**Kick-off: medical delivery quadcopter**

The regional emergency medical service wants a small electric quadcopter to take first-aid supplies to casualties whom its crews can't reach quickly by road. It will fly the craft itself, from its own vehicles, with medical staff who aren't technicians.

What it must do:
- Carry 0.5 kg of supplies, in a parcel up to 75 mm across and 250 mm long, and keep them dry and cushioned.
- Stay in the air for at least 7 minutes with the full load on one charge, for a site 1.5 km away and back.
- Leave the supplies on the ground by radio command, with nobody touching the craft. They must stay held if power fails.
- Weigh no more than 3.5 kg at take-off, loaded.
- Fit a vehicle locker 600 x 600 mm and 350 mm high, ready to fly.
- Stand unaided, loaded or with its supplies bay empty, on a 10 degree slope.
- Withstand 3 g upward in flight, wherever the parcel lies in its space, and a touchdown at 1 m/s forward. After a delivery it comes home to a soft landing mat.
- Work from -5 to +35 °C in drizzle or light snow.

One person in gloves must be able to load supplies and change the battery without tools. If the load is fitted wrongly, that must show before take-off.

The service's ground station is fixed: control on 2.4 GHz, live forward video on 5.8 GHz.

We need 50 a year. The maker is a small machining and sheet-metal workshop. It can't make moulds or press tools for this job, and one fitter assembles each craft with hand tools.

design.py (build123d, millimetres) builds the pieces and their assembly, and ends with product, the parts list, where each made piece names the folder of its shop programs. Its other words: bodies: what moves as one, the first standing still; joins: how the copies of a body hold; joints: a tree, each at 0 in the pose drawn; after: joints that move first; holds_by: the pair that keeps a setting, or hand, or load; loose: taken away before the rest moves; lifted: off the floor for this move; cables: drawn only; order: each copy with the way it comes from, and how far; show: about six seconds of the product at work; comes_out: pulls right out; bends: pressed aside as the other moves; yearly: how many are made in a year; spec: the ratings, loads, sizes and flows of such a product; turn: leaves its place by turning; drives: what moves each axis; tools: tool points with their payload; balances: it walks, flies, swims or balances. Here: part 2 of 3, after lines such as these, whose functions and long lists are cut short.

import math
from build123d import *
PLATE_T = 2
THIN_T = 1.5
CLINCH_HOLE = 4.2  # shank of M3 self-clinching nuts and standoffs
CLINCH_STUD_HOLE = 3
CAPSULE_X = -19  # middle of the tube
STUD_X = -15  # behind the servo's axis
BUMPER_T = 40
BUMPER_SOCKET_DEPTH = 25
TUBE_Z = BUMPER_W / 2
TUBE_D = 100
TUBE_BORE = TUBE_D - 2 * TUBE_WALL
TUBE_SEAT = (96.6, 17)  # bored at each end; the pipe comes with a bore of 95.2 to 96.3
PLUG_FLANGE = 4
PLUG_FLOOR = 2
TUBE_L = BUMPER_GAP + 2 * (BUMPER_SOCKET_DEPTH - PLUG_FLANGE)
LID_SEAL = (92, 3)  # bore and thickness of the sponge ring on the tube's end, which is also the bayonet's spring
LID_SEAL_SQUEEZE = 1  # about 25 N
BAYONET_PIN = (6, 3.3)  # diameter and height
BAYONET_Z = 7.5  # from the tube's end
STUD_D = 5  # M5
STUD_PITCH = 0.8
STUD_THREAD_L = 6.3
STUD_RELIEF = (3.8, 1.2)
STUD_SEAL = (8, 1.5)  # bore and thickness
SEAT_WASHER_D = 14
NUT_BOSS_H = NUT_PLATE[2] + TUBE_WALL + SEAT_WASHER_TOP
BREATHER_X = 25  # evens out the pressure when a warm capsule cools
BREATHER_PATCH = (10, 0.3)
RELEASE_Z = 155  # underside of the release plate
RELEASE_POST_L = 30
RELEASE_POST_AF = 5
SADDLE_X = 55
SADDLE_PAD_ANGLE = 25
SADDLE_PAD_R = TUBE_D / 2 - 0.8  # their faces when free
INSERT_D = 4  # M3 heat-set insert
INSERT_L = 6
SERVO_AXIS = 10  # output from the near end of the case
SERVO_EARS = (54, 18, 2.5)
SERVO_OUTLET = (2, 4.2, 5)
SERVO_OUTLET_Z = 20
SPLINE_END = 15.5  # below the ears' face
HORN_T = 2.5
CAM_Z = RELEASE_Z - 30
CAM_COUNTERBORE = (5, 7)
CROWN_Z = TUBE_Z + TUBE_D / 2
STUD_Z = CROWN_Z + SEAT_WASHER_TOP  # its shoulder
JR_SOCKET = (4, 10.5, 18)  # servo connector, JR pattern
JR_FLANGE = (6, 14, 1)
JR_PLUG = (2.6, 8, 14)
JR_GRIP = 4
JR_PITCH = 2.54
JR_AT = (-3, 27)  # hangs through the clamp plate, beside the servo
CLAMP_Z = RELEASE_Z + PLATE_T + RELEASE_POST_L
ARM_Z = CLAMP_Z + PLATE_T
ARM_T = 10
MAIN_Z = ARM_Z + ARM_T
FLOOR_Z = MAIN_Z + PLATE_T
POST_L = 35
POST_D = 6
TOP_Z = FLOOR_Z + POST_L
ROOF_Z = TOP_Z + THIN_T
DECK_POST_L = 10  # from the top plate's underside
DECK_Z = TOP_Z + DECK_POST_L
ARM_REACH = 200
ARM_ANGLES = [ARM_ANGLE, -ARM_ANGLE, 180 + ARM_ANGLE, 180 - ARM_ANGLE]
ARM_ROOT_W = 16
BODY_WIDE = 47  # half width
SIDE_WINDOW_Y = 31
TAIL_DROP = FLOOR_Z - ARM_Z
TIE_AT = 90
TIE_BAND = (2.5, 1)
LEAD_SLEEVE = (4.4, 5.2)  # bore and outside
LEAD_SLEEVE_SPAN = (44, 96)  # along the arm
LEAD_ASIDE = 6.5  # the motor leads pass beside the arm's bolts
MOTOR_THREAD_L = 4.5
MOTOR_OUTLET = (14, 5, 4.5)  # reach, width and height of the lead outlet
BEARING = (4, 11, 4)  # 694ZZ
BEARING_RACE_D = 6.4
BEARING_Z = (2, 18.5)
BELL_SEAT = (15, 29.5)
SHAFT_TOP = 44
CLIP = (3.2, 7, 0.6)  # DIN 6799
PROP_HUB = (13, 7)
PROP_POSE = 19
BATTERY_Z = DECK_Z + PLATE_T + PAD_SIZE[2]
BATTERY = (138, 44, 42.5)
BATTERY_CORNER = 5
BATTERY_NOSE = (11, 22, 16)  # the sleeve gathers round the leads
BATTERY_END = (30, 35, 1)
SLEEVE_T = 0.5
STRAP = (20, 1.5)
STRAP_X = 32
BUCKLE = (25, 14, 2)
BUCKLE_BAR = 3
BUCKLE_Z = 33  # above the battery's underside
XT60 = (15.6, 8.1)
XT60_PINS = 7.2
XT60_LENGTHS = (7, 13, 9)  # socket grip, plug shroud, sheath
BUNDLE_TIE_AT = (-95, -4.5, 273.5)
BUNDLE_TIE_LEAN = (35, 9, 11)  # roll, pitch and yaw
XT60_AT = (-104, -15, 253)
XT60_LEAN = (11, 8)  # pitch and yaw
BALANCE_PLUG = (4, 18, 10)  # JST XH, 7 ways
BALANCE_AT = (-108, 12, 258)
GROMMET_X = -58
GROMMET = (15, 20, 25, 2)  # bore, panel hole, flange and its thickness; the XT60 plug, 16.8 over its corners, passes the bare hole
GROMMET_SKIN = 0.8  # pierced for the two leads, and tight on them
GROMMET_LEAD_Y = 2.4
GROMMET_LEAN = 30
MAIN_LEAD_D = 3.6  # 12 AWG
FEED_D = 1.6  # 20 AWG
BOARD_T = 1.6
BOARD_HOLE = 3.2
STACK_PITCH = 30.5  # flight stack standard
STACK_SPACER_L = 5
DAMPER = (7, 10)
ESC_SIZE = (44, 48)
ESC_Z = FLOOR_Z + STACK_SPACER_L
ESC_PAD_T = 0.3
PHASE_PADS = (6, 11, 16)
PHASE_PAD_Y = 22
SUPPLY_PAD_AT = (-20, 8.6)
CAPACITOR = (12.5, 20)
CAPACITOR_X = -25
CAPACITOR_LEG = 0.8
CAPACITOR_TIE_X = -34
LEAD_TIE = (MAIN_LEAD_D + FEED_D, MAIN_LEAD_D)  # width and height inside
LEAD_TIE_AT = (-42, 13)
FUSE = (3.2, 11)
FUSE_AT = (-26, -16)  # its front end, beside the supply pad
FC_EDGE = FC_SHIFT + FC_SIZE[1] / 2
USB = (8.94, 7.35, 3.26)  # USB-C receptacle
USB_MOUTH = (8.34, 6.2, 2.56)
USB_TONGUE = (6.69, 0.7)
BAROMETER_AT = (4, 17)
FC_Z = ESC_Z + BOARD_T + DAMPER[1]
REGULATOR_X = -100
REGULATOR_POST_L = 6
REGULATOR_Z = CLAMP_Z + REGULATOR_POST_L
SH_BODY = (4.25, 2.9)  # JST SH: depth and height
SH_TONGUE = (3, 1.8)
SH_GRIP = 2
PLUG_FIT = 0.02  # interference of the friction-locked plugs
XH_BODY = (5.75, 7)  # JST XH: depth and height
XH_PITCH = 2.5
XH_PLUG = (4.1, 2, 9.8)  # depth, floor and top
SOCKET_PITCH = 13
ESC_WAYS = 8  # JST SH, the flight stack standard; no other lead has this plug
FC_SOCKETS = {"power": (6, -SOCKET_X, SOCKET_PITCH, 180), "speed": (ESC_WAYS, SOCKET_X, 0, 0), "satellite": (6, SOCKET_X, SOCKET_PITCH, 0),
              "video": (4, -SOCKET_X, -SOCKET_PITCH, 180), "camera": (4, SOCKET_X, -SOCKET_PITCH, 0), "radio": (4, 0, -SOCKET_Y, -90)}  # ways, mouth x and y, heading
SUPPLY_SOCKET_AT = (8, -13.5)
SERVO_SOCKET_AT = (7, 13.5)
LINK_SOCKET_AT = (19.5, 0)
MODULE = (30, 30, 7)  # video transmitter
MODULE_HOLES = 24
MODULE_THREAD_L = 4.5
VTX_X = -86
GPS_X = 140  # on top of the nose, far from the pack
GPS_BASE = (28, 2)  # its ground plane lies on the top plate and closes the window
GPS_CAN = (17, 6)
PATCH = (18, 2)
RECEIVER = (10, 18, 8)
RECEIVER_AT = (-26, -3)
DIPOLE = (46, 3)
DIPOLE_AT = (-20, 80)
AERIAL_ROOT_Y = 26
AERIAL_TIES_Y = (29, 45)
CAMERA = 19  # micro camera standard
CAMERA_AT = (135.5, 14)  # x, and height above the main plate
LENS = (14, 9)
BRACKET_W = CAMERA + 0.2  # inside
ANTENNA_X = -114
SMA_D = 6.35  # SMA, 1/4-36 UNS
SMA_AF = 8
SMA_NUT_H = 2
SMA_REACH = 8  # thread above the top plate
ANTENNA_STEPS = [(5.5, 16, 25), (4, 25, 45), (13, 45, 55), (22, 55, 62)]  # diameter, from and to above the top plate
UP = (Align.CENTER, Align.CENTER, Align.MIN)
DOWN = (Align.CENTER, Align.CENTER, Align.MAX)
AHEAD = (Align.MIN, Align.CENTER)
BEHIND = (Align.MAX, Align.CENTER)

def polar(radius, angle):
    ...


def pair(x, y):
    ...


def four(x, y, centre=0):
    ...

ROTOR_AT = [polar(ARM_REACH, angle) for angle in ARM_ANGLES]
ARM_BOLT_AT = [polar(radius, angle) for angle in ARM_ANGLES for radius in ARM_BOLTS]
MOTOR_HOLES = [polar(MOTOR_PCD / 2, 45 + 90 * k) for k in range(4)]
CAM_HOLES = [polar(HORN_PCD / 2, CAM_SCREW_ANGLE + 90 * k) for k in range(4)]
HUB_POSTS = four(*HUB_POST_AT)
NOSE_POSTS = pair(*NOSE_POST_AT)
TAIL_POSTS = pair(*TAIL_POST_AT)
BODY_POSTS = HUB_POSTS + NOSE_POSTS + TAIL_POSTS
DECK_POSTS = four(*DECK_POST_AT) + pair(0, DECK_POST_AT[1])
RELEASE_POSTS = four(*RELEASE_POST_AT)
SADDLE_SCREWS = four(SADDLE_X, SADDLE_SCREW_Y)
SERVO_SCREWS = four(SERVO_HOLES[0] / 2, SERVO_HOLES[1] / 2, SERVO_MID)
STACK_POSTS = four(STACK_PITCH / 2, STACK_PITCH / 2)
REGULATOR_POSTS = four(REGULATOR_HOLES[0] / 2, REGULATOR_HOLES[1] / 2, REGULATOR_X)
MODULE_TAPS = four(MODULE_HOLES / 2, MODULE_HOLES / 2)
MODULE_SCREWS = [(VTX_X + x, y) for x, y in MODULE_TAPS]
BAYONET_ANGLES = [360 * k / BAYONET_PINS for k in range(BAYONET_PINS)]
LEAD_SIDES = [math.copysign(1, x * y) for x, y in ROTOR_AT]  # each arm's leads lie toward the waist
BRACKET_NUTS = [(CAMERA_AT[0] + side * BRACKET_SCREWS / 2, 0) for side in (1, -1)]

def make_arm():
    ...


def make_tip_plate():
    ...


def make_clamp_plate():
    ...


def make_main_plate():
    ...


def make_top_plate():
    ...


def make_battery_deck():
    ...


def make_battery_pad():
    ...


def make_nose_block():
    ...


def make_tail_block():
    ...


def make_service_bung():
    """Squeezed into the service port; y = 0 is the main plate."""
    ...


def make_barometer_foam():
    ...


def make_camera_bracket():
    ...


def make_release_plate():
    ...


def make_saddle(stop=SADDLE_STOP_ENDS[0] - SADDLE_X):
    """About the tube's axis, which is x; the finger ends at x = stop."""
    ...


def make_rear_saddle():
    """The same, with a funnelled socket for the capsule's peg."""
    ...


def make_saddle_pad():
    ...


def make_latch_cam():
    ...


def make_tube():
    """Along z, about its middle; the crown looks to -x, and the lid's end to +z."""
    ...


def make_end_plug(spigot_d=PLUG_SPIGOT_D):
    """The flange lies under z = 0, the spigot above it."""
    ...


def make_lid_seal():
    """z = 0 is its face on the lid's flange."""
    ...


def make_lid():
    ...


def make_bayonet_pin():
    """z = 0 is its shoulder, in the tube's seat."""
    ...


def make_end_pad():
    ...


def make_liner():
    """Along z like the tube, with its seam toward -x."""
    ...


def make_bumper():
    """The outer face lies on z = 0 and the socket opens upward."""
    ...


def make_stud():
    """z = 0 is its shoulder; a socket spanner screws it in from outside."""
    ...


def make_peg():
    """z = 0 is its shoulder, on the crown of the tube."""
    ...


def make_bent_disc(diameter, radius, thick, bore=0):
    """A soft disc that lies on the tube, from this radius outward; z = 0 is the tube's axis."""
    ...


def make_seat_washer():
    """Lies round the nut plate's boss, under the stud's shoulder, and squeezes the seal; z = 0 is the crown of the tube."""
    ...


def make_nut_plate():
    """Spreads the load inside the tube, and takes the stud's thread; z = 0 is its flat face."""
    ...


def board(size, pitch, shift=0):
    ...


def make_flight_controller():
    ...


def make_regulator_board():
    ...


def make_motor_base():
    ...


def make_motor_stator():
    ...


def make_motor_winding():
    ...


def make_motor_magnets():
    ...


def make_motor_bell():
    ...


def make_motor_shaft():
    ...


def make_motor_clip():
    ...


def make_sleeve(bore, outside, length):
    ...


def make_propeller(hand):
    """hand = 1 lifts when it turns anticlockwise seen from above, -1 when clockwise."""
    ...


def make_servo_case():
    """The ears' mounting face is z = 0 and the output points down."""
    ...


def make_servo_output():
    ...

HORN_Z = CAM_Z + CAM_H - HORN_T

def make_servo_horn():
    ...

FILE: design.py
def make_release_plug(fit=PLUG_FIT):
    """On the servo's own lead; z = 0 is the socket's mouth. Two chamfers key it."""
    thick, width, length = JR_PLUG
    with BuildPart() as plug:
        with BuildSketch(Plane.XY.offset(-JR_GRIP)) as section:
            Rectangle(thick + fit, width + fit)
            chamfer(section.vertices().group_by(Axis.X)[0], 0.6)
        extrude(amount=length)
    return plug.part


def make_release_socket():
    """The mouth is z = 0 and looks down; the flange lies under the clamp plate."""
    with BuildPart() as socket:
        Box(*JR_SOCKET, align=UP)
        with Locations((0, 0, JR_SOCKET[2] - 2 * PLATE_T)):
            Box(*JR_FLANGE, align=DOWN)
        add(make_release_plug(0), mode=Mode.SUBTRACT)
    return socket.part


# ================================================================ bought: battery and its fittings
def make_battery():
    """Its underside lies on z = 0; the leads leave at -x."""
    length, width, height = BATTERY
    nose_l, nose_w, nose_h = BATTERY_NOSE
    with BuildPart() as battery:
        with BuildSketch(Plane((0, 0, height / 2), x_dir=(0, 1, 0), z_dir=(1, 0, 0))):
            RectangleRounded(width, height, BATTERY_CORNER)
        extrude(amount=length / 2, both=True)
        fillet(battery.faces().sort_by(Axis.X)[-1].edges(), 2.5)
        for x, size in ((-length / 2, (width, height)), (-length / 2 - nose_l, (nose_w, nose_h))):
            with BuildSketch(Plane((x, 0, height / 2), x_dir=(0, 1, 0), z_dir=(1, 0, 0))):
                RectangleRounded(*size, BATTERY_CORNER)
        loft()
        add(make_battery_end(), mode=Mode.SUBTRACT)
        with BuildSketch(Plane((length / 2, 0, height / 2), x_dir=(0, 1, 0), z_dir=(1, 0, 0))):
            RectangleRounded(*BATTERY_END[:2], 2 * BATTERY_CORNER)
        extrude(amount=-SLEEVE_T, mode=Mode.SUBTRACT)  # the sleeve's open end
    return battery.part


def make_battery_end():
    """The insulating end plate, which the open end of the shrink sleeve leaves bare."""
    width, height, thick = BATTERY_END
    with BuildPart() as plate:
        with BuildSketch(Plane((BATTERY[0] / 2 - SLEEVE_T, 0, BATTERY[2] / 2), x_dir=(0, 1, 0), z_dir=(1, 0, 0))):
            RectangleRounded(width + 6, height + 2, BATTERY_CORNER)
        extrude(amount=-thick)
    return plate.part


def make_buckle():
    width, height, thick = BUCKLE
    with BuildPart() as buckle:
        with BuildSketch(Plane.XZ.offset(BATTERY[1] / 2 + STRAP[1])):
            with Locations((0, BUCKLE_Z)):
                RectangleRounded(width, height, BUCKLE_BAR)
                Rectangle(STRAP[0], height - 2 * BUCKLE_BAR, mode=Mode.SUBTRACT)
        extrude(amount=thick)
    return buckle.part


def make_strap():
    """Round the battery and under the deck; both ends fold round the buckle's bars."""
    width, thick = STRAP
    half, top, under = BATTERY[1] / 2, BATTERY[2], DECK_Z - BATTERY_Z
    bar = (BUCKLE[1] - BUCKLE_BAR) / 2
    with BuildPart() as strap:
        with BuildSketch(Plane.YZ) as section:
            Polygon((-half - thick, under - thick), (half + thick, under - thick), (half + thick, top + thick), (-half - thick, top + thick), align=None)
            fillet(section.vertices().group_by(Axis.Y)[0], thick)
            fillet(section.vertices().group_by(Axis.Y)[-1], BATTERY_CORNER + thick)
            with Locations((-half - thick - BUCKLE[2] - 1, top + 2 * thick)):
                RectangleRounded(1.6 * half, top + 2 * thick - BUCKLE_Z - bar + BUCKLE_BAR, 4, align=(Align.MIN, Align.MAX))  # the tail, pressed back on itself
            with Locations((-half, BUCKLE_Z - bar)):
                RectangleRounded(2 * (thick + BUCKLE[2] + 1), 2 * BUCKLE_BAR, 1.5)  # the sewn loop
            with Locations((0, top)):
                RectangleRounded(2 * half, top, BATTERY_CORNER, align=(Align.CENTER, Align.MAX), mode=Mode.SUBTRACT)
            with Locations((0, under)):
                Rectangle(2 * half, top / 2, align=(Align.CENTER, Align.MIN), mode=Mode.SUBTRACT)
            with Locations((-half, BUCKLE_Z)):
                Rectangle(half, 2 * (bar - BUCKLE_BAR), mode=Mode.SUBTRACT)
        extrude(amount=width / 2, both=True)
        add(make_buckle(), mode=Mode.SUBTRACT)
    return strap.part


def xt60_section(inset=0):
    """Two chamfered corners key the plug."""
    with BuildSketch() as section:
        Rectangle(XT60[0] - 2 * inset, XT60[1] - 2 * inset)
        chamfer(section.vertices().group_by(Axis.X)[0], 2.6 - inset / 2)
    return section.sketch


def make_battery_socket(fit=PLUG_FIT):
    """XT60 female; the mating plane is x = 0."""
    with BuildPart() as socket:
        for inset, length in ((0, -XT60_LENGTHS[0]), (0.9 - fit / 2, 7)):
            with BuildSketch(Plane.YZ):
                add(xt60_section(inset))
            extrude(amount=length)
    return socket.part


def make_supply_plug():
    """XT60 male."""
    with BuildPart() as plug:
        with BuildSketch(Plane.YZ):
            add(xt60_section())
        extrude(amount=XT60_LENGTHS[1])
        add(make_battery_socket(0), mode=Mode.SUBTRACT)
    return plug.part


def make_plug_sheath():
    with BuildPart() as sheath:
        for x, inset in ((XT60_LENGTHS[1], 0.2), (sum(XT60_LENGTHS[1:]), 1)):
            with BuildSketch(Plane.YZ.offset(x)):
                SlotOverall(XT60[0] - 2 * inset, XT60[1] - 2 * inset)
        loft()
    return sheath.part


def make_balance_plug():
    with BuildPart() as plug:
        Box(*BALANCE_PLUG, align=UP)
        with GridLocations(0, XH_PITCH, 1, 7):
            Box(1.2, 1.2, 4, align=UP, mode=Mode.SUBTRACT)
    return plug.part


def make_grommet():
    """The panel lies from z = 0 up."""
    bore, hole, flange, thick = GROMMET
    with BuildPart() as grommet:
        with Locations((0, 0, -thick / 2), (0, 0, THIN_T + thick / 2)):
            Cylinder(flange / 2, thick)
        fillet(grommet.edges().filter_by(GeomType.CIRCLE), 0.4 * thick)
        Cylinder(hole / 2, THIN_T, align=UP)
        with Locations((0, 0, THIN_T + thick - GROMMET_SKIN)):
            Cylinder(bore / 2, 3 * thick, align=DOWN, mode=Mode.SUBTRACT)
        with Locations(*[Pos(x, y, THIN_T + thick - GROMMET_SKIN / 2) * Rot(0, -GROMMET_LEAN, 0) for x, y in pair(0, GROMMET_LEAD_Y)]):
            Cylinder(MAIN_LEAD_D / 2, 3 * thick, mode=Mode.SUBTRACT)
    return grommet.part


def hull(points):
    """The corners of a band drawn tight round these points."""
    def chain(ordered):
        out = []
        for p in ordered:
            while len(out) > 1 and (out[-1][0] - out[-2][0]) * (p[1] - out[-2][1]) - (out[-1][1] - out[-2][1]) * (p[0] - out[-2][0]) < 1e-6:
                out.pop()
            out.append(p)
        return out[:-1]
    return chain(sorted(points)) + chain(sorted(points, reverse=True))


def make_cable_tie():
    """Round an arm and the sleeve of its three leads; z = 0 is the arm's underside."""
    width, thick = TIE_BAND
    half, sleeve_r = ARM_ROOT_W / 2, LEAD_SLEEVE[1] / 2
    sleeve = [(LEAD_ASIDE + y, ARM_T + PLATE_T + sleeve_r + z) for y, z in (polar(sleeve_r / math.cos(math.pi / 12), 15 + 30 * k) for k in range(12))]
    with BuildPart() as tie:
        with BuildSketch(Plane.YZ):
            bundle = Polygon(*hull([(-half, 0), (half, 0), (-half, ARM_T), *sleeve]), align=None)
            offset(amount=thick)
            add(bundle, mode=Mode.SUBTRACT)
        extrude(amount=width / 2, both=True)
        with Locations((0, half - 2, -thick / 2)):
            Box(4.5, 4.5, 4, align=DOWN)  # head
            Box(width, thick, 7, align=DOWN)  # cut tail
    return tie.part


def make_bundle_tie():
    """Round the battery's two leads, which run along x."""
    width, thick = TIE_BAND
    with BuildPart() as tie:
        with BuildSketch(Plane.YZ):
            SlotCenterToCenter(MAIN_LEAD_D + 1.5, MAIN_LEAD_D + 2 * thick)
            SlotCenterToCenter(MAIN_LEAD_D + 1.5, MAIN_LEAD_D, mode=Mode.SUBTRACT)
        extrude(amount=width / 2, both=True)
        with Locations((0, 0, MAIN_LEAD_D / 2)):
            Box(4.5, 4.5, 4, align=UP)  # head
    return tie.part


# ================================================================ bought: electronics
def sh_tongue(ways, fit=0):
    """The part of a JST SH plug inside its socket. The mouth is at x = 0 and looks to +x; a rib keys it."""
    depth, height = SH_TONGUE
    with BuildPart() as tongue:
        Box(depth, ways + 0.4 + fit, height + fit, align=(*BEHIND, Align.CENTER))
        with Locations((0, 0, -height / 4)):
            Box(depth, ways + 1.2, height / 2, align=(*BEHIND, Align.CENTER))
    return tongue.part


def make_sh_plug(ways):
    with BuildPart() as plug:
        add(sh_tongue(ways, PLUG_FIT))
        Box(SH_GRIP, ways + 2, SH_BODY[1] - 0.3, align=(*AHEAD, Align.CENTER))
    return plug.part


def make_sh_socket(ways):
    with BuildPart() as socket:
        Box(SH_BODY[0], ways + 2, SH_BODY[1], align=(*BEHIND, Align.CENTER))
        add(sh_tongue(ways), mode=Mode.SUBTRACT)
    return socket.part


def make_xh_plug(ways, fit=PLUG_FIT):
    depth, floor, top = XH_PLUG
    with BuildPart() as plug:
        with Locations((0, 0, floor)):
            Box(XH_PITCH * ways + 0.7 + fit, depth + fit, top - floor, align=UP)
            with GridLocations(XH_PITCH * (ways - 1), 0, 2, 1):
                Box(0.8, XH_BODY[0] / 2, XH_BODY[1] - floor, align=(Align.CENTER, Align.MIN, Align.MIN))  # keys
    return plug.part


def make_xh_socket(ways):
    with BuildPart() as socket:
        Box(XH_PITCH * ways + 2.4, *XH_BODY, align=UP)
        add(make_xh_plug(ways, 0), mode=Mode.SUBTRACT)
    return socket.part


ESC_MOUTH = Pos(ESC_SIZE[0] / 2, 0, BOARD_T + SH_BODY[1] / 2)


def make_speed_controller():
    with BuildPart() as esc:
        add(board(ESC_SIZE, (STACK_PITCH, STACK_PITCH)))
        with Locations((0, 0, BOARD_T / 2)):
            with Locations(*[place for x in PHASE_PADS for place in four(x, PHASE_PAD_Y)]):
                Box(3.6, 3.6, BOARD_T + 2 * ESC_PAD_T)
            with Locations(*pair(SUPPLY_PAD_AT[0] + 0.5, 6)):
                Box(5, 9, BOARD_T + 2 * ESC_PAD_T)
            with GridLocations(5.6, 9, 4, 4):
                Box(5, 6, BOARD_T + 2)  # transistors and drivers on both sides
        with Locations(ESC_MOUTH):
            add(make_sh_socket(ESC_WAYS))
    return esc.part


def make_capacitor():
    """Lies along -x on the main plate; its legs reach forward onto the supply pads."""
    diameter, length = CAPACITOR
    rise = ESC_Z + BOARD_T + ESC_PAD_T + CAPACITOR_LEG / 2 - FLOOR_Z - diameter / 2
    with BuildPart() as capacitor:
        with BuildSketch(Plane.YZ):
            Circle(diameter / 2)
        extrude(amount=-length)
        fillet(capacitor.edges().filter_by(GeomType.CIRCLE), 0.8)
        with BuildSketch(Plane.YZ):
            with Locations((0, rise)), GridLocations(5, 0, 2, 1):
                Rectangle(CAPACITOR_LEG, CAPACITOR_LEG)
        extrude(amount=7)
    return capacitor.part


def make_feed_fuse():
    """In its shrink sleeve; it lies along -x."""
    diameter, length = FUSE
    with BuildPart() as fuse:
        with BuildSketch(Plane.YZ):
            Circle(diameter / 2)
        extrude(amount=-length)
        fillet(fuse.edges().filter_by(GeomType.CIRCLE), 0.6)
    return fuse.part


def make_plate_tie(span, height, corner):
    """Through two holes in a plate, round what lies on it along x; z = 0 is the plate's upper face."""
    width, thick = TIE_BAND
    with BuildPart() as tie:
        with BuildSketch(Plane.YZ) as section:
            with Locations((0, (height - PLATE_T) / 2)):
                Rectangle(span, height + PLATE_T)
            bundle = fillet(section.vertices().group_by(Axis.Y)[-1], corner)
            offset(amount=thick)
            add(bundle, mode=Mode.SUBTRACT)
        extrude(amount=width / 2, both=True)
        with Locations((0, 0, height + thick / 2)):
            Box(4.5, 4.5, 4, align=UP)  # head
    return tie.part


def make_usb_socket():
    """The mouth is y = 0 and looks to +y; z = 0 is the board."""
    width, depth, height = USB
    with BuildPart() as socket:
        with BuildSketch(Plane.XZ):
            with Locations((0, height / 2)):
                RectangleRounded(width, height, 1.3)
        extrude(amount=depth)
        with BuildSketch(Plane.XZ):
            with Locations((0, height / 2)):
                SlotOverall(USB_MOUTH[0], USB_MOUTH[2])
                Rectangle(*USB_TONGUE, mode=Mode.SUBTRACT)
        extrude(amount=USB_MOUTH[1], mode=Mode.SUBTRACT)
    return socket.part


def make_damper():
    diameter, height = DAMPER
    with BuildPart() as damper:
        Cylinder(diameter / 2, height, align=UP)
        with Locations((0, 0, height / 2)):
            Torus(diameter / 2 + 2.2, 3, mode=Mode.SUBTRACT)
        with Locations((0, 0, 0), (0, 0, height - 4.2)):
            Cylinder(1.5, 4.2, align=UP, mode=Mode.SUBTRACT)
    return damper.part


VTX_MOUTH = Pos(MODULE[0] / 2, -8.5, -4.5)
GPS_MOUTH = Pos(-GPS_CAN[0] / 2, 0, -4) * Rot(0, 0, 180)
RECEIVER_MOUTH = Pos(0, -RECEIVER[1] / 2, RECEIVER[2] / 2) * Rot(0, 0, -90)
CAMERA_MOUTH = Pos(-CAMERA / 2, 0, -3) * Rot(0, 0, 180)


def make_video_transmitter():
    """It hangs under the top plate, which is its heat sink, on four M2 screws."""
    with BuildPart() as transmitter:
        Box(*MODULE, align=DOWN)
        fillet(transmitter.edges().filter_by(Axis.Z), 2)
        with Locations(*MODULE_TAPS):
            Hole(1, MODULE_THREAD_L)
        with Locations(VTX_MOUTH):
            add(sh_tongue(4), mode=Mode.SUBTRACT)
        with Locations((0, 0, -MODULE[2])):
            with GridLocations(0, 3.5, 1, 7):
                Box(MODULE_HOLES, 1.2, 2, align=DOWN)  # cooling fins
    return transmitter.part


def make_satellite_receiver():
    """z = 0 is the top plate's upper face: ground plane and patch lie above it, the can with its socket hangs through."""
    with BuildPart() as receiver:
        for (side, height), z in ((GPS_CAN, -GPS_CAN[1]), (GPS_BASE, 0), (PATCH, GPS_BASE[1])):
            with BuildSketch(Plane.XY.offset(z)):
                RectangleRounded(side, side, 1.5)
            extrude(amount=height)
        with Locations(GPS_MOUTH):
            add(sh_tongue(6), mode=Mode.SUBTRACT)
    return receiver.part


def make_control_receiver():
    with BuildPart() as receiver:
        Box(*RECEIVER, align=UP)
        fillet(receiver.edges().filter_by(Axis.Y), 1.5)
        with Locations(RECEIVER_MOUTH):
            add(sh_tongue(4), mode=Mode.SUBTRACT)
    return receiver.part


def make_receiver_aerial():
    """An upright dipole on a stiff flat stem, which runs along -y; z = 0 is the stem's underside."""
    (length, thick), (width, height) = DIPOLE, LEAD_TIE
    with BuildPart() as aerial:
        with BuildSketch(Plane.XZ):
            with Locations((0, height / 2)):
                RectangleRounded(width, height, FEED_D / 2)
        extrude(amount=DIPOLE_AT[1] - AERIAL_ROOT_Y)
        with Locations((0, 0, height / 2)):
            Cylinder(thick / 2, length)
            Cylinder(thick, 3 * thick)  # the feed
    return aerial.part


def make_camera():
    diameter, length = LENS
    with BuildPart() as camera:
        Box(CAMERA, BRACKET_W, CAMERA)
        fillet(camera.edges().filter_by(Axis.X), 2)
        with BuildSketch(Plane.YZ.offset(CAMERA / 2)):
            Circle(diameter / 2)
        extrude(amount=length)
        with Locations((CAMERA / 2 + length, 0, 0)):
            Cone(diameter / 4, diameter / 2 - 1, 2, rotation=(0, 90, 0), align=DOWN, mode=Mode.SUBTRACT)
        with Locations(*[Rot(side * 90, 0, 0) * Pos(0, 0, BRACKET_W / 2) for side in (1, -1)]):
            Hole(1, 4.5)
        with Locations(CAMERA_MOUTH):
            add(sh_tongue(4), mode=Mode.SUBTRACT)
    return camera.part


def make_antenna_socket():
    """Right-angle SMA bulkhead jack; z = 0 is the top plate's upper face."""
    with BuildPart() as socket:
        with BuildSketch(Plane.XY.offset(-THIN_T)):
            RegularPolygon(SMA_AF / 2, 6, major_radius=False)
        extrude(amount=-2)
        with Locations((0, 0, -THIN_T)):
            Cylinder(SMA_D / 2, THIN_T + SMA_REACH, align=UP)
            Box(6, 6, 8, align=DOWN)
    return socket.part


def make_antenna_plug():
    with BuildPart() as plug:
        with BuildSketch(Plane.XY.offset(SMA_NUT_H + 1)):
            RegularPolygon(SMA_AF / 2, 6, major_radius=False, rotation=PROP_POSE + 30)
        extrude(amount=SMA_REACH)
        with Locations((0, 0, SMA_REACH)):
            Cylinder(3, ANTENNA_STEPS[0][1] - SMA_REACH, align=UP)
        Cylinder(SMA_D / 2, SMA_REACH, align=UP, mode=Mode.SUBTRACT)
    return plug.part


def make_antenna():
    with BuildPart() as antenna:
        for diameter, low, high in ANTENNA_STEPS:
            with Locations((0, 0, low)):
                Cylinder(diameter / 2, high - low, align=UP)
        fillet(antenna.edges().filter_by(GeomType.CIRCLE).filter_by(lambda e: e.radius > 6), 0.8)
    return antenna.part


# ================================================================ bought: fasteners
def make_cap_screw(d, length):
    """ISO 4762."""
    head, key = {2.5: (4.5, 2), 3: (5.5, 2.5)}[d]
    with BuildPart() as screw:
        Cylinder(head / 2, d, align=UP)
        chamfer(screw.edges().group_by(Axis.Z)[-1], 0.25)
        Cylinder(d / 2, length, align=DOWN)
        with BuildSketch(Plane.XY.offset(d)):
            RegularPolygon(key / 2, 6, major_radius=False)
        extrude(amount=-0.55 * d, mode=Mode.SUBTRACT)
    return screw.part


def make_button_screw(length, flanged=False):
    """ISO 7380, M3; flanged, ISO 7380-2."""
    with BuildPart() as screw:
        with BuildSketch(Plane.XZ):
            with BuildLine():
                Polyline((1.3, 1.65), (0, 1.65), (0, -length), (1.5, -length), (1.5, 0), (2.85, 0), (2.85, 0.3))
                RadiusArc((2.85, 0.3), (1.3, 1.65), -3)
            make_face()
        revolve(axis=Axis.Z)
        if flanged:
            Cylinder(3.45, 0.7, align=UP)
        with BuildSketch(Plane.XY.offset(1.65)):
            RegularPolygon(1, 6, major_radius=False)
        extrude(amount=-1, mode=Mode.SUBTRACT)
    return screw.part


def make_pan_screw(length):
    """ISO 7045, M2."""
    with BuildPart() as screw:
        Cylinder(2, 1.6, align=UP)
        fillet(screw.edges().group_by(Axis.Z)[-1], 0.8)
        Cylinder(1, length, align=DOWN)
        with Locations(*[Pos(0, 0, 1.6) * Rot(0, 0, angle) for angle in (0, 90)]):
            Box(2, 0.5, 0.9, align=DOWN, mode=Mode.SUBTRACT)
    return screw.part


def make_nut(d, across, height, collar=0):
    """Hexagon nut; with a collar it has a nylon insert, ISO 10511."""
    with BuildPart() as nut:
        with BuildSketch():
            RegularPolygon(across / 2, 6, major_radius=False)
        extrude(amount=height)
        if collar:
            Cylinder(0.47 * across, height + collar, align=UP)
            fillet(nut.edges().group_by(Axis.Z)[-1], collar / 3)
        Hole(d / 2)
    return nut.part


def make_insert():
    with BuildPart() as insert:
        Cylinder(INSERT_D / 2, INSERT_L, align=DOWN)
        Hole(1.5)
    return insert.part


def make_clinch_nut():
    with BuildPart() as nut:
        Cylinder(3.15, 1.5, align=UP)
        Cylinder(CLINCH_HOLE / 2, 0.9, align=DOWN)
        Hole(1.5)
    return nut.part


POST_THREAD_L = 8


def make_post(length, across=0):
    """Standoff with M3 at both ends: round, or hexagonal if it has a size across flats."""
    with BuildPart() as post:
        with BuildSketch():
            RegularPolygon(across / 2, 6, major_radius=False) if across else Circle(POST_D / 2)
        extrude(amount=length)
        with Locations((0, 0, 0), (0, 0, length - POST_THREAD_L)):
            Cylinder(1.5, POST_THREAD_L, align=UP, mode=Mode.SUBTRACT)
    return post.part


def make_tail_riser():
    with BuildPart() as riser:
        Cylinder(POST_D / 2, TAIL_DROP, align=UP)
        Cylinder(1.5, TAIL_DROP + 6, align=UP)
        Cylinder(1.5, POST_THREAD_L, align=UP, mode=Mode.SUBTRACT)
    return riser.part


def make_clinch_stud(length):
    """M3, flush head; z = 0 is the sheet's far face."""
    with BuildPart() as stud:
        Cylinder(CLINCH_STUD_HOLE / 2, length, align=UP)
        chamfer(stud.edges().group_by(Axis.Z)[-1], 0.35)
    return stud.part


# ================================================================ places
FLIP = Rot(180, 0, 0)
FORWARD = Rot(0, 90, 0)
BACKWARD = Rot(0, -90, 0)
ARM_PLACES = [Pos(*at) * Rot(0, 0, angle) for at, angle in zip(ROTOR_AT, ARM_ANGLES)]
MOTOR_PLACES = [place * Pos(0, 0, MAIN_Z) for place in ARM_PLACES]
PROP_PLACES = [Pos(*at, MAIN_Z + BELL_SEAT[1]) * Rot(0, 0, PROP_POSE) for at in ROTOR_AT]
CAPSULE_PLACE = Pos(CAPSULE_X, 0, TUBE_Z)
FRONT_END = CAPSULE_PLACE * Pos(TUBE_L / 2, 0, 0) * BACKWARD
REAR_END = CAPSULE_PLACE * Pos(-TUBE_L / 2, 0, 0) * FORWARD
BUMPER_SEAT = Pos(0, 0, BUMPER_SOCKET_DEPTH - BUMPER_T - PLUG_FLANGE)
PIN_PLACES = [FRONT_END * Rot(0, 0, angle) * Pos(math.sqrt(TUBE_SEAT[0] ** 2 - BAYONET_PIN[0] ** 2) / 2, 0, BAYONET_Z) * BACKWARD for angle in BAYONET_ANGLES]
PAD_PLACES = [Pos(x, 0, TUBE_Z) * Rot(side * SADDLE_PAD_ANGLE, 0, 0) * Pos(0, 0, SADDLE_PAD_R) for x in (-SADDLE_X, SADDLE_X) for side in (1, -1)]
SLEEVE_PLACES = [Rot(0, 0, angle) * Pos(LEAD_SLEEVE_SPAN[0], side * LEAD_ASIDE, FLOOR_Z + LEAD_SLEEVE[1] / 2) * FORWARD for angle, side in zip(ARM_ANGLES, LEAD_SIDES)]
JR_PLACE = Pos(*JR_AT, ARM_Z + PLATE_T - JR_SOCKET[2])
FUSE_PLACE = Pos(*FUSE_AT, FLOOR_Z + FUSE[0] / 2)
CAMERA_PLACE = Pos(CAMERA_AT[0], 0, FLOOR_Z + CAMERA_AT[1])
XT60_PLACE = Pos(*XT60_AT) * Rot(0, 0, XT60_LEAN[1]) * Rot(0, XT60_LEAN[0], 0)
BATTERY_OUTLET = Vector(-BATTERY[0] / 2 - BATTERY_NOSE[0], 0, BATTERY_Z + BATTERY[2] / 2)
BUNDLE_PLACE = Pos(*BUNDLE_TIE_AT) * Rot(0, 0, BUNDLE_TIE_LEAN[2]) * Rot(0, BUNDLE_TIE_LEAN[1], 0) * Rot(BUNDLE_TIE_LEAN[0], 0, 0)
ESC_PAD_Z = ESC_Z + BOARD_T + ESC_PAD_T
REGULATOR_TOP = Pos(REGULATOR_X, 0, REGULATOR_Z + BOARD_T)
SUPPLY_SOCKET = REGULATOR_TOP * Pos(*SUPPLY_SOCKET_AT)
SERVO_SOCKET = REGULATOR_TOP * Pos(*SERVO_SOCKET_AT)
MOUTHS = {name: Pos(x, y, FC_Z + BOARD_T + SH_BODY[1] / 2) * Rot(0, 0, heading) for name, (ways, x, y, heading) in FC_SOCKETS.items()}
FAR_MOUTHS = {"power": REGULATOR_TOP * Pos(*LINK_SOCKET_AT, SH_BODY[0]) * BACKWARD,
              "speed": Pos(0, 0, ESC_Z) * ESC_MOUTH,
              "satellite": Pos(GPS_X, 0, ROOF_Z) * GPS_MOUTH,
              "video": Pos(VTX_X, 0, TOP_Z) * VTX_MOUTH,
              "camera": CAMERA_PLACE * CAMERA_MOUTH,
              "radio": Pos(*RECEIVER_AT, ARM_Z) * RECEIVER_MOUTH}
SIX_WAY, FOUR_WAY = ([name for name, socket in FC_SOCKETS.items() if socket[0] == ways] for ways in (6, 4))


def at(places, z, turn=Rot(0, 0, 0)):
    return [Pos(x, y, z) * turn for x, y in places]


def each(places, piece):
    return [place * piece for place in places]


if __name__ == "__main__":
    bearing_places = [place * Pos(0, 0, z) for place in MOTOR_PLACES for z in BEARING_Z]
    frame_screws = [*at(RELEASE_POSTS, ARM_Z), *at(RELEASE_POSTS, RELEASE_Z, FLIP), *at(SADDLE_SCREWS, RELEASE_Z + PLATE_T),
                    *at(NOSE_POSTS, MAIN_Z, FLIP), *at(TAIL_POSTS, CLAMP_Z, FLIP), *at(DECK_POSTS, DECK_Z + PLATE_T)]
    board_screws = [*at(STACK_POSTS, FC_Z + BOARD_T), *at(REGULATOR_POSTS, REGULATOR_Z + BOARD_T), *at(BRACKET_NUTS, MAIN_Z, FLIP)]
    module_screws = [*at(MODULE_SCREWS, ROOF_Z), *[CAMERA_PLACE * Rot(side * 90, 0, 0) * Pos(0, 0, BRACKET_W / 2 + THIN_T) for side in (1, -1)]]
    strap_places = at([(-STRAP_X, 0), (STRAP_X, 0)], BATTERY_Z)
    lead_tie_places = [*at(pair(*LEAD_TIE_AT), FLOOR_Z), *at([(DIPOLE_AT[0], y) for y in AERIAL_TIES_Y], ARM_Z, Rot(0, 0, 90))]
    assembly = Compound(children=[
        Pos(0, 0, CLAMP_Z) * make_clamp_plate(),  # Clamp plate-1
        Pos(0, 0, MAIN_Z) * make_main_plate(),  # Main plate-1
        Pos(0, 0, TOP_Z) * make_top_plate(),  # Top plate-1
        Pos(0, 0, DECK_Z) * make_battery_deck(),  # Battery deck-1
        Pos(0, 0, DECK_Z + PLATE_T) * make_battery_pad(),  # Battery pad-1
        *each([place * Pos(0, 0, ARM_Z) for place in ARM_PLACES], make_arm()),  # Arm
        *each([place * Pos(0, 0, ARM_Z) for place in ARM_PLACES], make_tip_plate()),  # Tip plate
        Pos(0, 0, FLOOR_Z) * make_nose_block(),  # Nose block-1
        Pos(0, 0, ARM_Z) * make_tail_block(),  # Tail block-1
        Pos(0, BODY_WIDE, FLOOR_Z) * Rot(90, 0, 0) * make_service_bung(),  # Service bung-1
        Pos(CAMERA_AT[0], 0, FLOOR_Z) * make_camera_bracket(),  # Camera bracket-1
        Pos(0, 0, FC_Z) * make_flight_controller(),  # Flight controller-1
        Pos(*BAROMETER_AT, FC_Z + BOARD_T) * make_barometer_foam(),  # Barometer foam-1
        Pos(REGULATOR_X, 0, REGULATOR_Z) * make_regulator_board(),  # Regulator board-1
        Pos(0, 0, RELEASE_Z) * make_release_plate(),  # Release plate-1
        Pos(SADDLE_X, 0, TUBE_Z) * make_saddle(),  # Saddle-1
        Pos(-SADDLE_X, 0, TUBE_Z) * make_rear_saddle(),  # Rear saddle-1
        *each(PAD_PLACES, make_saddle_pad()),  # Saddle pad
        Pos(0, 0, CAM_Z) * make_latch_cam(),  # Latch cam-1
        CAPSULE_PLACE * FORWARD * make_tube(),  # Tube-1
        CAPSULE_PLACE * FORWARD * Rot(0, 0, 90) * make_liner(),  # Liner-1
        REAR_END * make_end_plug(),  # End plug-1
        FRONT_END * make_lid(),  # Lid-1
        *each([end * Pos(0, 0, PLUG_FLOOR - PLUG_FLANGE) for end in (REAR_END, FRONT_END)], make_end_pad()),  # End pad
        *each([REAR_END * BUMPER_SEAT, FRONT_END * BUMPER_SEAT], make_bumper()),  # Bumper
        Pos(STUD_X, 0, STUD_Z) * make_stud(),  # Stud-1
        Pos(-SADDLE_X, 0, CROWN_Z) * make_peg(),  # Peg-1
        *each(PIN_PLACES, make_bayonet_pin()),  # Bayonet pin
        Pos(STUD_X, 0, CROWN_Z) * make_seat_washer(),  # Seat washer-1
        Pos(STUD_X, 0, STUD_Z - NUT_BOSS_H) * make_nut_plate(),  # Nut plate-1
        Pos(STUD_X, 0, TUBE_Z) * make_bent_disc(SEAT_WASHER_D, TUBE_D / 2, STUD_SEAL[1], STUD_SEAL[0]),  # Stud seal-1
        Pos(BREATHER_X, 0, TUBE_Z) * make_bent_disc(BREATHER_PATCH[0], TUBE_BORE / 2 - BREATHER_PATCH[1], BREATHER_PATCH[1]),  # Breather-1
        FRONT_END * Pos(0, 0, LID_SEAL_SQUEEZE - LID_SEAL[1]) * make_lid_seal(),  # Lid seal-1

        *each(MOTOR_PLACES, make_motor_base()),  # Motor base
        *each(MOTOR_PLACES, make_motor_stator()),  # Motor stator
        *each(MOTOR_PLACES, make_motor_winding()),  # Motor winding
        *each(MOTOR_PLACES, make_motor_bell()),  # Motor bell
        *each(MOTOR_PLACES, make_motor_magnets()),  # Motor magnets
        *each(MOTOR_PLACES, make_motor_shaft()),  # Motor shaft
        *each([place * Pos(0, 0, BEARING_Z[0] - CLIP[2]) for place in MOTOR_PLACES], make_motor_clip()),  # Motor clip
        *each(bearing_places, make_sleeve(BEARING_RACE_D + 1, *BEARING[1:])),  # Motor bearing outer ring
        *each(bearing_places, make_sleeve(BEARING[0], BEARING_RACE_D + 0.9, BEARING[2])),  # Motor bearing inner ring
        *each(PROP_PLACES[0::2], make_propeller(-1)),  # Clockwise propeller
        *each(PROP_PLACES[1::2], make_propeller(1)),  # Anticlockwise propeller
        *each([place * Pos(0, 0, PROP_HUB[1]) for place in PROP_PLACES], make_nut(5, 8, 4.7, 1.5)),  # Propeller nut
        Pos(0, 0, RELEASE_Z) * make_servo_case(),  # Servo case-1
        Pos(0, 0, RELEASE_Z) * make_servo_output(),  # Servo output-1
        Pos(0, 0, HORN_Z) * make_servo_horn(),  # Servo horn-1
        JR_PLACE * make_release_socket(),  # Release socket-1
        JR_PLACE * make_release_plug(),  # Release plug-1
        Pos(0, 0, BATTERY_Z) * make_battery(),  # Battery-1
        Pos(0, 0, BATTERY_Z) * make_battery_end(),  # Battery end plate-1
        *each(strap_places, make_strap()),  # Strap
        *each(strap_places, make_buckle()),  # Buckle
        XT60_PLACE * make_battery_socket(),  # Battery socket-1
        XT60_PLACE * make_supply_plug(),  # Supply plug-1
        XT60_PLACE * make_plug_sheath(),  # Plug sheath-1
        Pos(*BALANCE_AT) * make_balance_plug(),  # Balance plug-1
        Pos(GROMMET_X, 0, TOP_Z) * make_grommet(),  # Grommet-1
        *each([Rot(0, 0, angle) * Pos(TIE_AT, 0, ARM_Z) * Rot(0, 0, 90 - 90 * side) for angle, side in zip(ARM_ANGLES, LEAD_SIDES)], make_cable_tie()),  # Cable tie
        *each(SLEEVE_PLACES, make_sleeve(*LEAD_SLEEVE, LEAD_SLEEVE_SPAN[1] - LEAD_SLEEVE_SPAN[0])),  # Lead sleeve
        BUNDLE_PLACE * make_bundle_tie(),  # Bundle tie-1
        Pos(0, 0, ESC_Z) * make_speed_controller(),  # Speed controller-1
        Pos(CAPACITOR_X, 0, FLOOR_Z + CAPACITOR[0] / 2) * make_capacitor(),  # Capacitor-1
        FUSE_PLACE * make_feed_fuse(),  # Feed fuse-1
        Pos(CAPACITOR_TIE_X, 0, FLOOR_Z) * make_plate_tie(CAPACITOR[0], CAPACITOR[0], CAPACITOR[0] / 2 - 0.01),  # Supply tie-1
        *each(lead_tie_places, make_plate_tie(*LEAD_TIE, FEED_D / 2)),  # Lead tie
        Pos(VTX_X, 0, TOP_Z) * make_video_transmitter(),  # Video transmitter-1
        Pos(GPS_X, 0, ROOF_Z) * make_satellite_receiver(),  # Satellite receiver-1
        Pos(*RECEIVER_AT, ARM_Z) * make_control_receiver(),  # Control receiver-1
        Pos(*DIPOLE_AT, ARM_Z) * make_receiver_aerial(),  # Receiver aerial-1
        CAMERA_PLACE * make_camera(),  # Camera-1
        Pos(ANTENNA_X, 0, ROOF_Z) * make_antenna_socket(),  # Antenna socket-1
        Pos(ANTENNA_X, 0, ROOF_Z) * make_nut(SMA_D, SMA_AF, SMA_NUT_H),  # Antenna socket nut-1
        Pos(ANTENNA_X, 0, ROOF_Z) * make_antenna_plug(),  # Antenna plug-1
        Pos(ANTENNA_X, 0, ROOF_Z) * make_antenna(),  # Antenna-1
        MOUTHS["speed"] * make_sh_socket(ESC_WAYS),  # Eight-way socket-1
        *each([MOUTHS[name] for name in SIX_WAY], make_sh_socket(6)),  # Six-way socket
        *each([MOUTHS[name] for name in FOUR_WAY], make_sh_socket(4)),  # Four-way socket
        FAR_MOUTHS["power"] * make_sh_socket(6),  # Link socket-1
        Pos(0, FC_EDGE, FC_Z + BOARD_T) * make_usb_socket(),  # USB socket-1
        *each([MOUTHS["speed"], FAR_MOUTHS["speed"]], make_sh_plug(ESC_WAYS)),  # Eight-way plug
        *each([mouths[name] for mouths in (MOUTHS, FAR_MOUTHS) for name in SIX_WAY], make_sh_plug(6)),  # Six-way plug
        *each([mouths[name] for mouths in (MOUTHS, FAR_MOUTHS) for name in FOUR_WAY], make_sh_plug(4)),  # Four-way plug
        SUPPLY_SOCKET * make_xh_socket(2),  # Regulator socket-1
        SUPPLY_SOCKET * make_xh_plug(2),  # Regulator plug-1
        SERVO_SOCKET * make_xh_socket(3),  # Servo socket-1
        SERVO_SOCKET * make_xh_plug(3),  # Servo plug-1
        *each(at(BODY_POSTS, FLOOR_Z), make_post(POST_L)),  # Body post
        *each(at(TAIL_POSTS, ARM_Z), make_tail_riser()),  # Tail riser
        *each(at(RELEASE_POSTS, RELEASE_Z + PLATE_T), make_post(RELEASE_POST_L, RELEASE_POST_AF)),  # Release standoff
        *each(at(HUB_POSTS, ARM_Z), make_sleeve(BOARD_HOLE, POST_D, ARM_T)),  # Hub spacer
        *each(at(STACK_POSTS, FLOOR_Z), make_sleeve(BOARD_HOLE, POST_D, STACK_SPACER_L)),  # Stack spacer
        *each(at(STACK_POSTS, ESC_Z + BOARD_T), make_damper()),  # Damper
        *each(at(DECK_POSTS, TOP_Z), make_sleeve(3, CLINCH_HOLE, DECK_POST_L)),  # Deck standoff
        *each(at(REGULATOR_POSTS, CLAMP_Z), make_sleeve(3, CLINCH_HOLE, REGULATOR_POST_L)),  # Board standoff
        *each([*at(ARM_BOLT_AT, FLOOR_Z), *at(BRACKET_NUTS, FLOOR_Z + THIN_T)], make_clinch_nut()),  # Clinch nut
        *each(at(SADDLE_SCREWS, RELEASE_Z), make_insert()),  # Insert
        *each(at(ARM_BOLT_AT, CLAMP_Z, FLIP), make_cap_screw(3, 16)),  # Arm bolt
        *each(at(HUB_POSTS, CLAMP_Z, FLIP), make_cap_screw(3, 20)),  # Post bolt
        *each(at(STACK_POSTS, MAIN_Z), make_clinch_stud(12)),  # Stack stud
        *each([place * hole for place in ARM_PLACES for hole in at(MOTOR_HOLES, ARM_Z, FLIP)], make_cap_screw(3, 14)),  # Motor screw
        *each(frame_screws, make_cap_screw(3, 8)),  # Frame screw
        *each(at(BODY_POSTS, ROOF_Z), make_button_screw(8)),  # Top screw
        *each(board_screws, make_button_screw(5)),  # Board screw
        *each(module_screws, make_pan_screw(5)),  # Module screw
        *each(at(SERVO_SCREWS, RELEASE_Z - SERVO_EARS[2], FLIP), make_button_screw(10, flanged=True)),  # Servo screw
        *each(at(SERVO_SCREWS, RELEASE_Z + PLATE_T, Rot(0, 0, 30)), make_nut(3, 5.5, 2.4, 1.6)),  # Servo nut
        Pos(0, 0, HORN_Z) * FLIP * make_button_screw(6),  # Horn screw-1
        *each(at(CAM_HOLES, CAM_Z + CAM_COUNTERBORE[1], FLIP), make_cap_screw(2.5, 8)),  # Cam screw
    ])


# ================================================================ cables
def cable(d, finish, corners):
    """A lead along straight runs, bent round each corner as widely as the runs allow, up to five diameters."""
    points = [Vector(p) for p in corners]
    runs = [b - a for a, b in zip(points, points[1:])]
    tans = [0, *(math.tan(math.radians(a.get_angle(b)) / 2) for a, b in zip(runs, runs[1:])), 0]
    through = [(points[0], runs[0])]
    for k in range(1, len(runs)):
        radius = min(5 * d, *(runs[i].length / (tans[i] + tans[i + 1] + 1e-9) for i in (k - 1, k)))
        for run, way in ((runs[k - 1], -1), (runs[k], 1)):
            through.append((points[k] + run.normalized() * way * radius * tans[k], run))
    through.append((points[-1], runs[-1]))
    apart = [step for step, before in zip(through, [None, *through]) if not before or (step[0] - before[0]).length > 0.3]
    return {"d": d, "finish": finish, "through": [["frame", list(point), list(run.normalized())] for point, run in apart]}


def spot(place, x=0, y=0, z=0):
    return (place * Pos(x, y, z)).position


PHASE_D = 2  # 18 AWG
SERVO_WIRE_D = 1.3  # 22 AWG
CORE_D = 0.8  # 28 AWG
CORE_COLOURS = {"power": "red red yellow white black black", "speed": "- black white - yellow green blue orange", "satellite": "red yellow green blue white black",
                "video": "red black yellow green", "camera": "red black yellow black", "radio": "red black yellow green"}  # a dash is an empty way
PHASE_BUNDLE = [(1.02, -0.6), (0, 1.18), (-1.02, -0.6)]  # across and up, from the middle of the three
SERVICE_LOOP = 6  # between the folds of a harness


def phase_leads():
    leads = []
    lying, sleeved = 1.7, PLATE_T + LEAD_SLEEVE[1] / 2
    along = [(ARM_REACH - MOTOR_OUTLET[0], 0, lying), (TIE_AT + 40, LEAD_ASIDE / 2, lying), (LEAD_SLEEVE_SPAN[1] + 6, LEAD_ASIDE, sleeved), (LEAD_SLEEVE_SPAN[0] - 3, LEAD_ASIDE, sleeved)]
    for angle, side in zip(ARM_ANGLES, LEAD_SIDES):
        arm = Rot(0, 0, angle) * Pos(0, 0, MAIN_Z)
        sx, sy = (math.copysign(1, v) for v in polar(1, angle))
        for pad_x, (across, up) in zip(PHASE_PADS, PHASE_BUNDLE):
            pad = Vector(sx * pad_x, sy * PHASE_PAD_Y, ESC_PAD_Z + PHASE_D / 2)
            leads.append(cable(PHASE_D, "black rubber", [*(spot(arm, r, side * (aside + across), lift + up) for r, aside, lift in along), pad + (sx * 2.5, sy * 4.5, 0), pad]))
    return leads


def supply_leads():
    leads = []
    tie_x, tie_y = LEAD_TIE_AT
    for side, finish in ((1, "black rubber"), (-1, "red rubber")):
        pin = side * XT60_PINS / 2
        loop = spot(XT60_PLACE, -25 - 1.5 * side, pin)
        leads.append(cable(MAIN_LEAD_D, finish, [BATTERY_OUTLET + (0, -2 + 2 * side, side * 2), (loop.X, -11 + 2 * side, 279), loop, spot(XT60_PLACE, -XT60_LENGTHS[0], pin)]))
        pad = Vector(SUPPLY_PAD_AT[0], side * SUPPLY_PAD_AT[1], ESC_PAD_Z + MAIN_LEAD_D / 2)
        skin = Pos(GROMMET_X, side * GROMMET_LEAD_Y, ROOF_Z + GROMMET[3] - GROMMET_SKIN / 2) * Rot(0, -GROMMET_LEAN, 0)
        tied = Vector(tie_x, side * (tie_y - FEED_D / 2), FLOOR_Z + MAIN_LEAD_D / 2)
        sheath = sum(XT60_LENGTHS[1:])
        leads.append(cable(MAIN_LEAD_D, finish, [spot(XT60_PLACE, sheath, pin), spot(XT60_PLACE, sheath + 4, pin), spot(skin, z=8), spot(skin, z=-7),
                                                 tied + (-12.5, 0, 0), tied + (5, 0, 0), pad + (-3.5, 0, 0), pad]))
        under = Vector(pad.X, pad.Y, ESC_Z - ESC_PAD_T - FEED_D / 2)
        tied = Vector(tie_x, side * (tie_y + MAIN_LEAD_D / 2), FLOOR_Z + FEED_D / 2)
        plug = spot(SUPPLY_SOCKET, side * XH_PITCH / 2, 0, XH_PLUG[2])
        onward = [tied + (2.5, 0, 0), tied + (-20, 0, 0), (-80 - 6 * side, plug.Y + 11 + 10 * side, plug.Z + 11 - side), plug + (0, 0, 11 - side), plug]
        if side > 0:
            leads.append(cable(FEED_D, finish, [under, (-27, tied.Y, tied.Z + 1), *onward]))
        else:
            leads += [cable(FEED_D, finish, [under, spot(FUSE_PLACE, 3.5), spot(FUSE_PLACE)]), cable(FEED_D, finish, [spot(FUSE_PLACE, -FUSE[1]), *onward])]
    plug = Vector(BALANCE_AT) + (0, 0, BALANCE_PLUG[2])
    leads.append(cable(2, "red rubber", [BATTERY_OUTLET + (0, 6, 0), plug + (0, 0, 7.5), plug]))
    return leads


def servo_leads():
    """The servo's own lead ends in a plug under the frame; an extension goes on from there to the regulator board."""
    leads = []
    gap_z = MAIN_Z - 3
    for k, finish in ((1, "black rubber"), (0, "red rubber"), (-1, "black rubber")):
        step = k * SERVO_WIRE_D
        outlet = Vector(-SERVO_AXIS - SERVO_OUTLET[0], 0, RELEASE_Z + SERVO_OUTLET_Z - step)
        below, above = (spot(JR_PLACE, 0, -k * JR_PITCH, z) for z in (-JR_GRIP, JR_SOCKET[2]))
        leads.append(cable(SERVO_WIRE_D, finish, [outlet, outlet + (-4.5, 0, 0), outlet + (-4.5, 12, 0), (-12, below.Y, outlet.Z - 2), below + (-9, 0, -6), below + (0, 0, -6), below]))
        plug = spot(SERVO_SOCKET, k * XH_PITCH, 0, XH_PLUG[2])
        leads.append(cable(SERVO_WIRE_D, finish, [above, (above.X, above.Y, gap_z), (-40, 11 - 1.2 * step, gap_z), (-66, 8 - step, gap_z),
                                                  (-66, 8 - step, plug.Z + 13 - step), plug + (0, 0, 13 - step), plug]))
    return leads


def harnesses():
    near = lambda name, out=0: spot(MOUTHS[name], SH_GRIP + out)
    far = lambda name, out=0: spot(FAR_MOUTHS[name], SH_GRIP + out)
    gap_z = far("radio").Z
    # The two harnesses to the top plate are folded, and let it rise 130 while they are plugged in.
    fold = lambda name, y, *turns: [(x, y, far(name).Z - k * SERVICE_LOOP) for x, k in zip(turns, (2, 1, 1, 0))]
    ways = {"power": [near("power", 34), far("power", near("power").Z - far("power").Z)],
            "speed": [near("speed", 7), far("speed", 11)],
            "satellite": [near("satellite", 10), *fold("satellite", 10, 112, 112, 72, 72), far("satellite", 12)],
            "video": [*fold("video", -SOCKET_PITCH, -40, -40, 12, 12), far("video", 12), far("video", 3)],
            "camera": [near("camera", 30), far("camera", 20)],
            "radio": [near("radio", 6), (0, -SIDE_WINDOW_Y, gap_z), (-14, -22, gap_z), far("radio", 5)]}
    leads = []
    for name, corners in ways.items():
        colours, across = CORE_COLOURS[name].split(), spot(MOUTHS[name], 0, 1) - spot(MOUTHS[name])
        for k, colour in enumerate(colours):
            shift = across * (k - (len(colours) - 1) / 2)
            if colour != "-":
                leads.append(cable(CORE_D, f"{colour} plastic", [Vector(corner) + shift for corner in (near(name), *corners, far(name))]))
    return leads


def aerial_leads():
    coax_z = TOP_Z - 5
    start = Vector(RECEIVER_AT[0], RECEIVER_AT[1] + RECEIVER[1] / 2, ARM_Z + LEAD_TIE[1] / 2)
    root = Vector(DIPOLE_AT[0], AERIAL_ROOT_Y, start.Z)
    return [cable(1.8, "black rubber", [(VTX_X - MODULE[0] / 2, 0, coax_z), (ANTENNA_X + 3, 0, coax_z)]),
            cable(1.1, "black rubber", [start, start + (0, 5, 0), root - (0, 5, 0), root])]


# ================================================================ product
def copies(name, first, last=None):
    """copies("Arm", 4) are the first four, copies("Arm", 2, 3) the second and third."""
    return [f"{name}-{k}" for k in (range(first, last + 1) if last else range(1, first + 1))]


def made(name, material, finish, **more):
    return {name: {"folder": name.lower().replace(" ", "_"), "material": material, "finish": finish, **more}}


def unit(name, material, finish, grams, threads=(), **more):
    return {"bought": name, "material": material, "finish": finish, "grams": grams, **({"threads": list(threads)} if threads else {}), **more}


def thread(d, pitch, start, end, male=False):
    return {"male": male, "d": d, "pitch": pitch, "from": list(start), "to": list(end)}


def tapped_ends(length, depth=POST_THREAD_L):
    return [thread(3, 0.5, (0, 0, 0), (0, 0, depth)), thread(3, 0.5, (0, 0, length), (0, 0, length - depth))]


def put(names, way=None, travel=30, **more):
    return {"put": [names] if isinstance(names, str) else names, **({"from": list(way), "travel": travel} if way else {}), **more}


def plug_in(name, mouth):
    return put(name, spot(mouth, 1) - spot(mouth), 4)


def motor_fixed(k):
    return [f"Motor base-{k}", f"Motor stator-{k}", f"Motor winding-{k}", *copies("Motor bearing outer ring", 2 * k - 1, 2 * k)]


def motor_moving(k):
    return [f"Motor bell-{k}", f"Motor magnets-{k}", f"Motor shaft-{k}", f"Motor clip-{k}", *copies("Motor bearing inner ring", 2 * k - 1, 2 * k)]


ABOVE, BELOW, FRONT, REAR = (0, 0, 1), (0, 0, -1), (1, 0, 0), (-1, 0, 0)
ROTORS = (1, 2, 3, 4)
PROPELLERS = ["Clockwise propeller-1", "Anticlockwise propeller-1", "Clockwise propeller-2", "Anticlockwise propeller-2"]
HARNESSES = ["speed", *SIX_WAY, *FOUR_WAY]
NEAR_PLUGS = dict(zip(HARNESSES, ["Eight-way plug-1", *copies("Six-way plug", 2), *copies("Four-way plug", 3)]))
FAR_PLUGS = dict(zip(HARNESSES, ["Eight-way plug-2", *copies("Six-way plug", 3, 4), *copies("Four-way plug", 4, 6)]))
NEAR_SOCKETS = dict(zip(HARNESSES, ["Eight-way socket-1", *copies("Six-way socket", 2), *copies("Four-way socket", 3)]))
FAR_SOCKETS = {"power": "Link socket-1", "speed": "Speed controller-1", "satellite": "Satellite receiver-1",
               "video": "Video transmitter-1", "camera": "Camera-1", "radio": "Control receiver-1"}
ALUMINIUM = "aluminium 6061-T6"
BRIGHT = "anodised aluminium"
MOTOR = "brushless outrunner motor 2812, 900 KV, 25.2 V, 35 A, shaft 5"
SERVO = "hobby servo standard, metal gears 310:1, two ball bearings, 6 V, 1.8 A, 1.3 N m"
PACK = "lithium polymer battery pack 6S, 22.2 V, 4000 mAh, 45C, with XT60 and balance leads"
BELT = "hook-and-loop battery strap 20 x 250 with buckle"
AERIAL = "5.8 GHz circularly polarised stalk antenna, SMA"
XT60_MALE = "XT60H plug, male, with sheath, 60 A, 180 A peak"
THRUST = 22  # newtons from each rotor at 15,000 rpm
LATCH_LOAD = 90  # the loaded capsule at 3 g with its contents at one end, and the saddle pads' push
PEG_LOAD = 90  # a touchdown at 1 m/s forward
DROP = 70
LID_PULL = 40
INTO_TUBE = [[0, 0, -20], [TUBE_L, 0, 0]]
SMALL_TIE = "cable tie 2.5 x 100, nylon, 80 N"


def spin(degrees):
    return {f"rotor {k}": degrees for k in ROTORS}


product = {
    "name": "Medical delivery quadcopter",
    "yearly": 50,
    "balances": True,
    "pieces": {
        **made("Clamp plate", ALUMINIUM, BRIGHT),
        **made("Main plate", ALUMINIUM, BRIGHT),
        **made("Top plate", ALUMINIUM, BRIGHT),
        **made("Battery deck", ALUMINIUM, BRIGHT),
        **made("Release plate", ALUMINIUM, BRIGHT),
        **made("Arm", ALUMINIUM, BRIGHT),
        **made("Tip plate", "aluminium 5052-H32", BRIGHT),
        **made("Camera bracket", "aluminium 5052-H32", BRIGHT),
        **made("Battery pad", "rubber EPDM", "black rubber"),
        **made("Nose block", "foam", "#18191c foam"),
        **made("Tail block", "foam", "#18191c foam"),
        **made("Service bung", "foam", "#18191c foam"),
        **made("Barometer foam", "foam", "#18191c foam"),
        **made("Flight controller", "FR4", "green"),
        **made("Regulator board", "FR4", "green"),
        **made("Saddle", "PETG", "#34383f plastic"),
        **made("Rear saddle", "PETG", "#34383f plastic"),
        **made("Saddle pad", "foam", "#18191c foam"),
        **made("Latch cam", ALUMINIUM, "black anodised"),
        **made("Tube", "PVC", "white plastic"),
        **made("End plug", "PVC", "white plastic"),
        **made("Lid", "PVC", "white plastic"),
        **made("Lid seal", "foam", "#18191c foam"),  # soft closed-cell EPDM sponge
        **made("Bayonet pin", "PVC", "white plastic"),
        **made("Liner", "foam", "#d8d8d4 foam"),
        **made("End pad", "foam", "#d8d8d4 foam"),
        **made("Bumper", "foam", "#18191c foam"),
        **made("Stud", "stainless steel 303", "stainless steel", threads=[thread(STUD_D, STUD_PITCH, (0, 0, -STUD_THREAD_L), (0, 0, -STUD_RELIEF[1]), True)]),
        **made("Peg", "PVC", "white plastic"),
        **made("Seat washer", "PETG", "light grey plastic"),
        **made("Nut plate", "stainless steel 303", "stainless steel", threads=[thread(STUD_D, STUD_PITCH, (0, 0, NUT_BOSS_H), (0, 0, 0))]),
        "Stud seal": unit("silicone sealing washer 8 x 14 x 1.5", "silicone", "white rubber", 0.2),
        "Breather": unit("self-adhesive breather patch, 10 across: watertight ePTFE membrane on a polyester backing", "polyester", "white plastic", 0.05),
        "Motor base": unit(MOTOR, "aluminium 7075", "black anodised", 8, [thread(3, 0.5, (x, y, 0), (x, y, MOTOR_THREAD_L)) for x, y in MOTOR_HOLES]),
        "Motor stator": unit(MOTOR, "silicon steel", "dark green paint", 19),
        "Motor winding": unit(MOTOR, "copper", "copper", 14),
        "Motor bell": unit(MOTOR, "aluminium and steel", "#2c2d31 paint", 14),
        "Motor magnets": unit(MOTOR, "neodymium", "nickel", 12),
        "Motor shaft": unit(MOTOR, "stainless steel", "stainless steel", 4.8, [thread(5, 0.8, (0, 0, BELL_SEAT[1] + 3), (0, 0, SHAFT_TOP), True)]),
        "Motor clip": unit(MOTOR, "spring steel", "blackened steel", 0.1),
        "Motor bearing outer ring": unit(MOTOR, "bearing steel", "steel", 1.1),
        "Motor bearing inner ring": unit(MOTOR, "bearing steel", "steel", 0.6),
        "Clockwise propeller": unit("propeller 9 x 4.5, two blades, clockwise, bore 5", "PA6-GF30", "#2a2c31 plastic", 11),
        "Anticlockwise propeller": unit("propeller 9 x 4.5, two blades, anticlockwise, bore 5", "PA6-GF30", "#2a2c31 plastic", 11),
        "Propeller nut": {"bought": "ISO7040 M5"},
        "Servo case": unit(SERVO, "PA6-GF30", "black plastic", 55),
        "Servo output": unit(SERVO, "steel", "steel", 3, [thread(3, 0.5, (0, 0, -SPLINE_END), (0, 0, 5.5 - SPLINE_END))]),
        "Servo horn": unit("aluminium disc horn, 25-tooth spline, four M2.5", "aluminium", "aluminium", 2, [thread(2.5, 0.45, (x, y, 0), (x, y, HORN_T)) for x, y in CAM_HOLES]),
        "Release socket": unit("JR servo socket, 3 ways, 3 A, with panel flange", "PA66", "black plastic", 0.9),
        "Release plug": unit("JR servo plug, 3 ways, 3 A", "PA66", "black plastic", 0.4),
        "Battery": unit(PACK, "lithium cells in PVC sleeve", "#1257c4 plastic", 620),
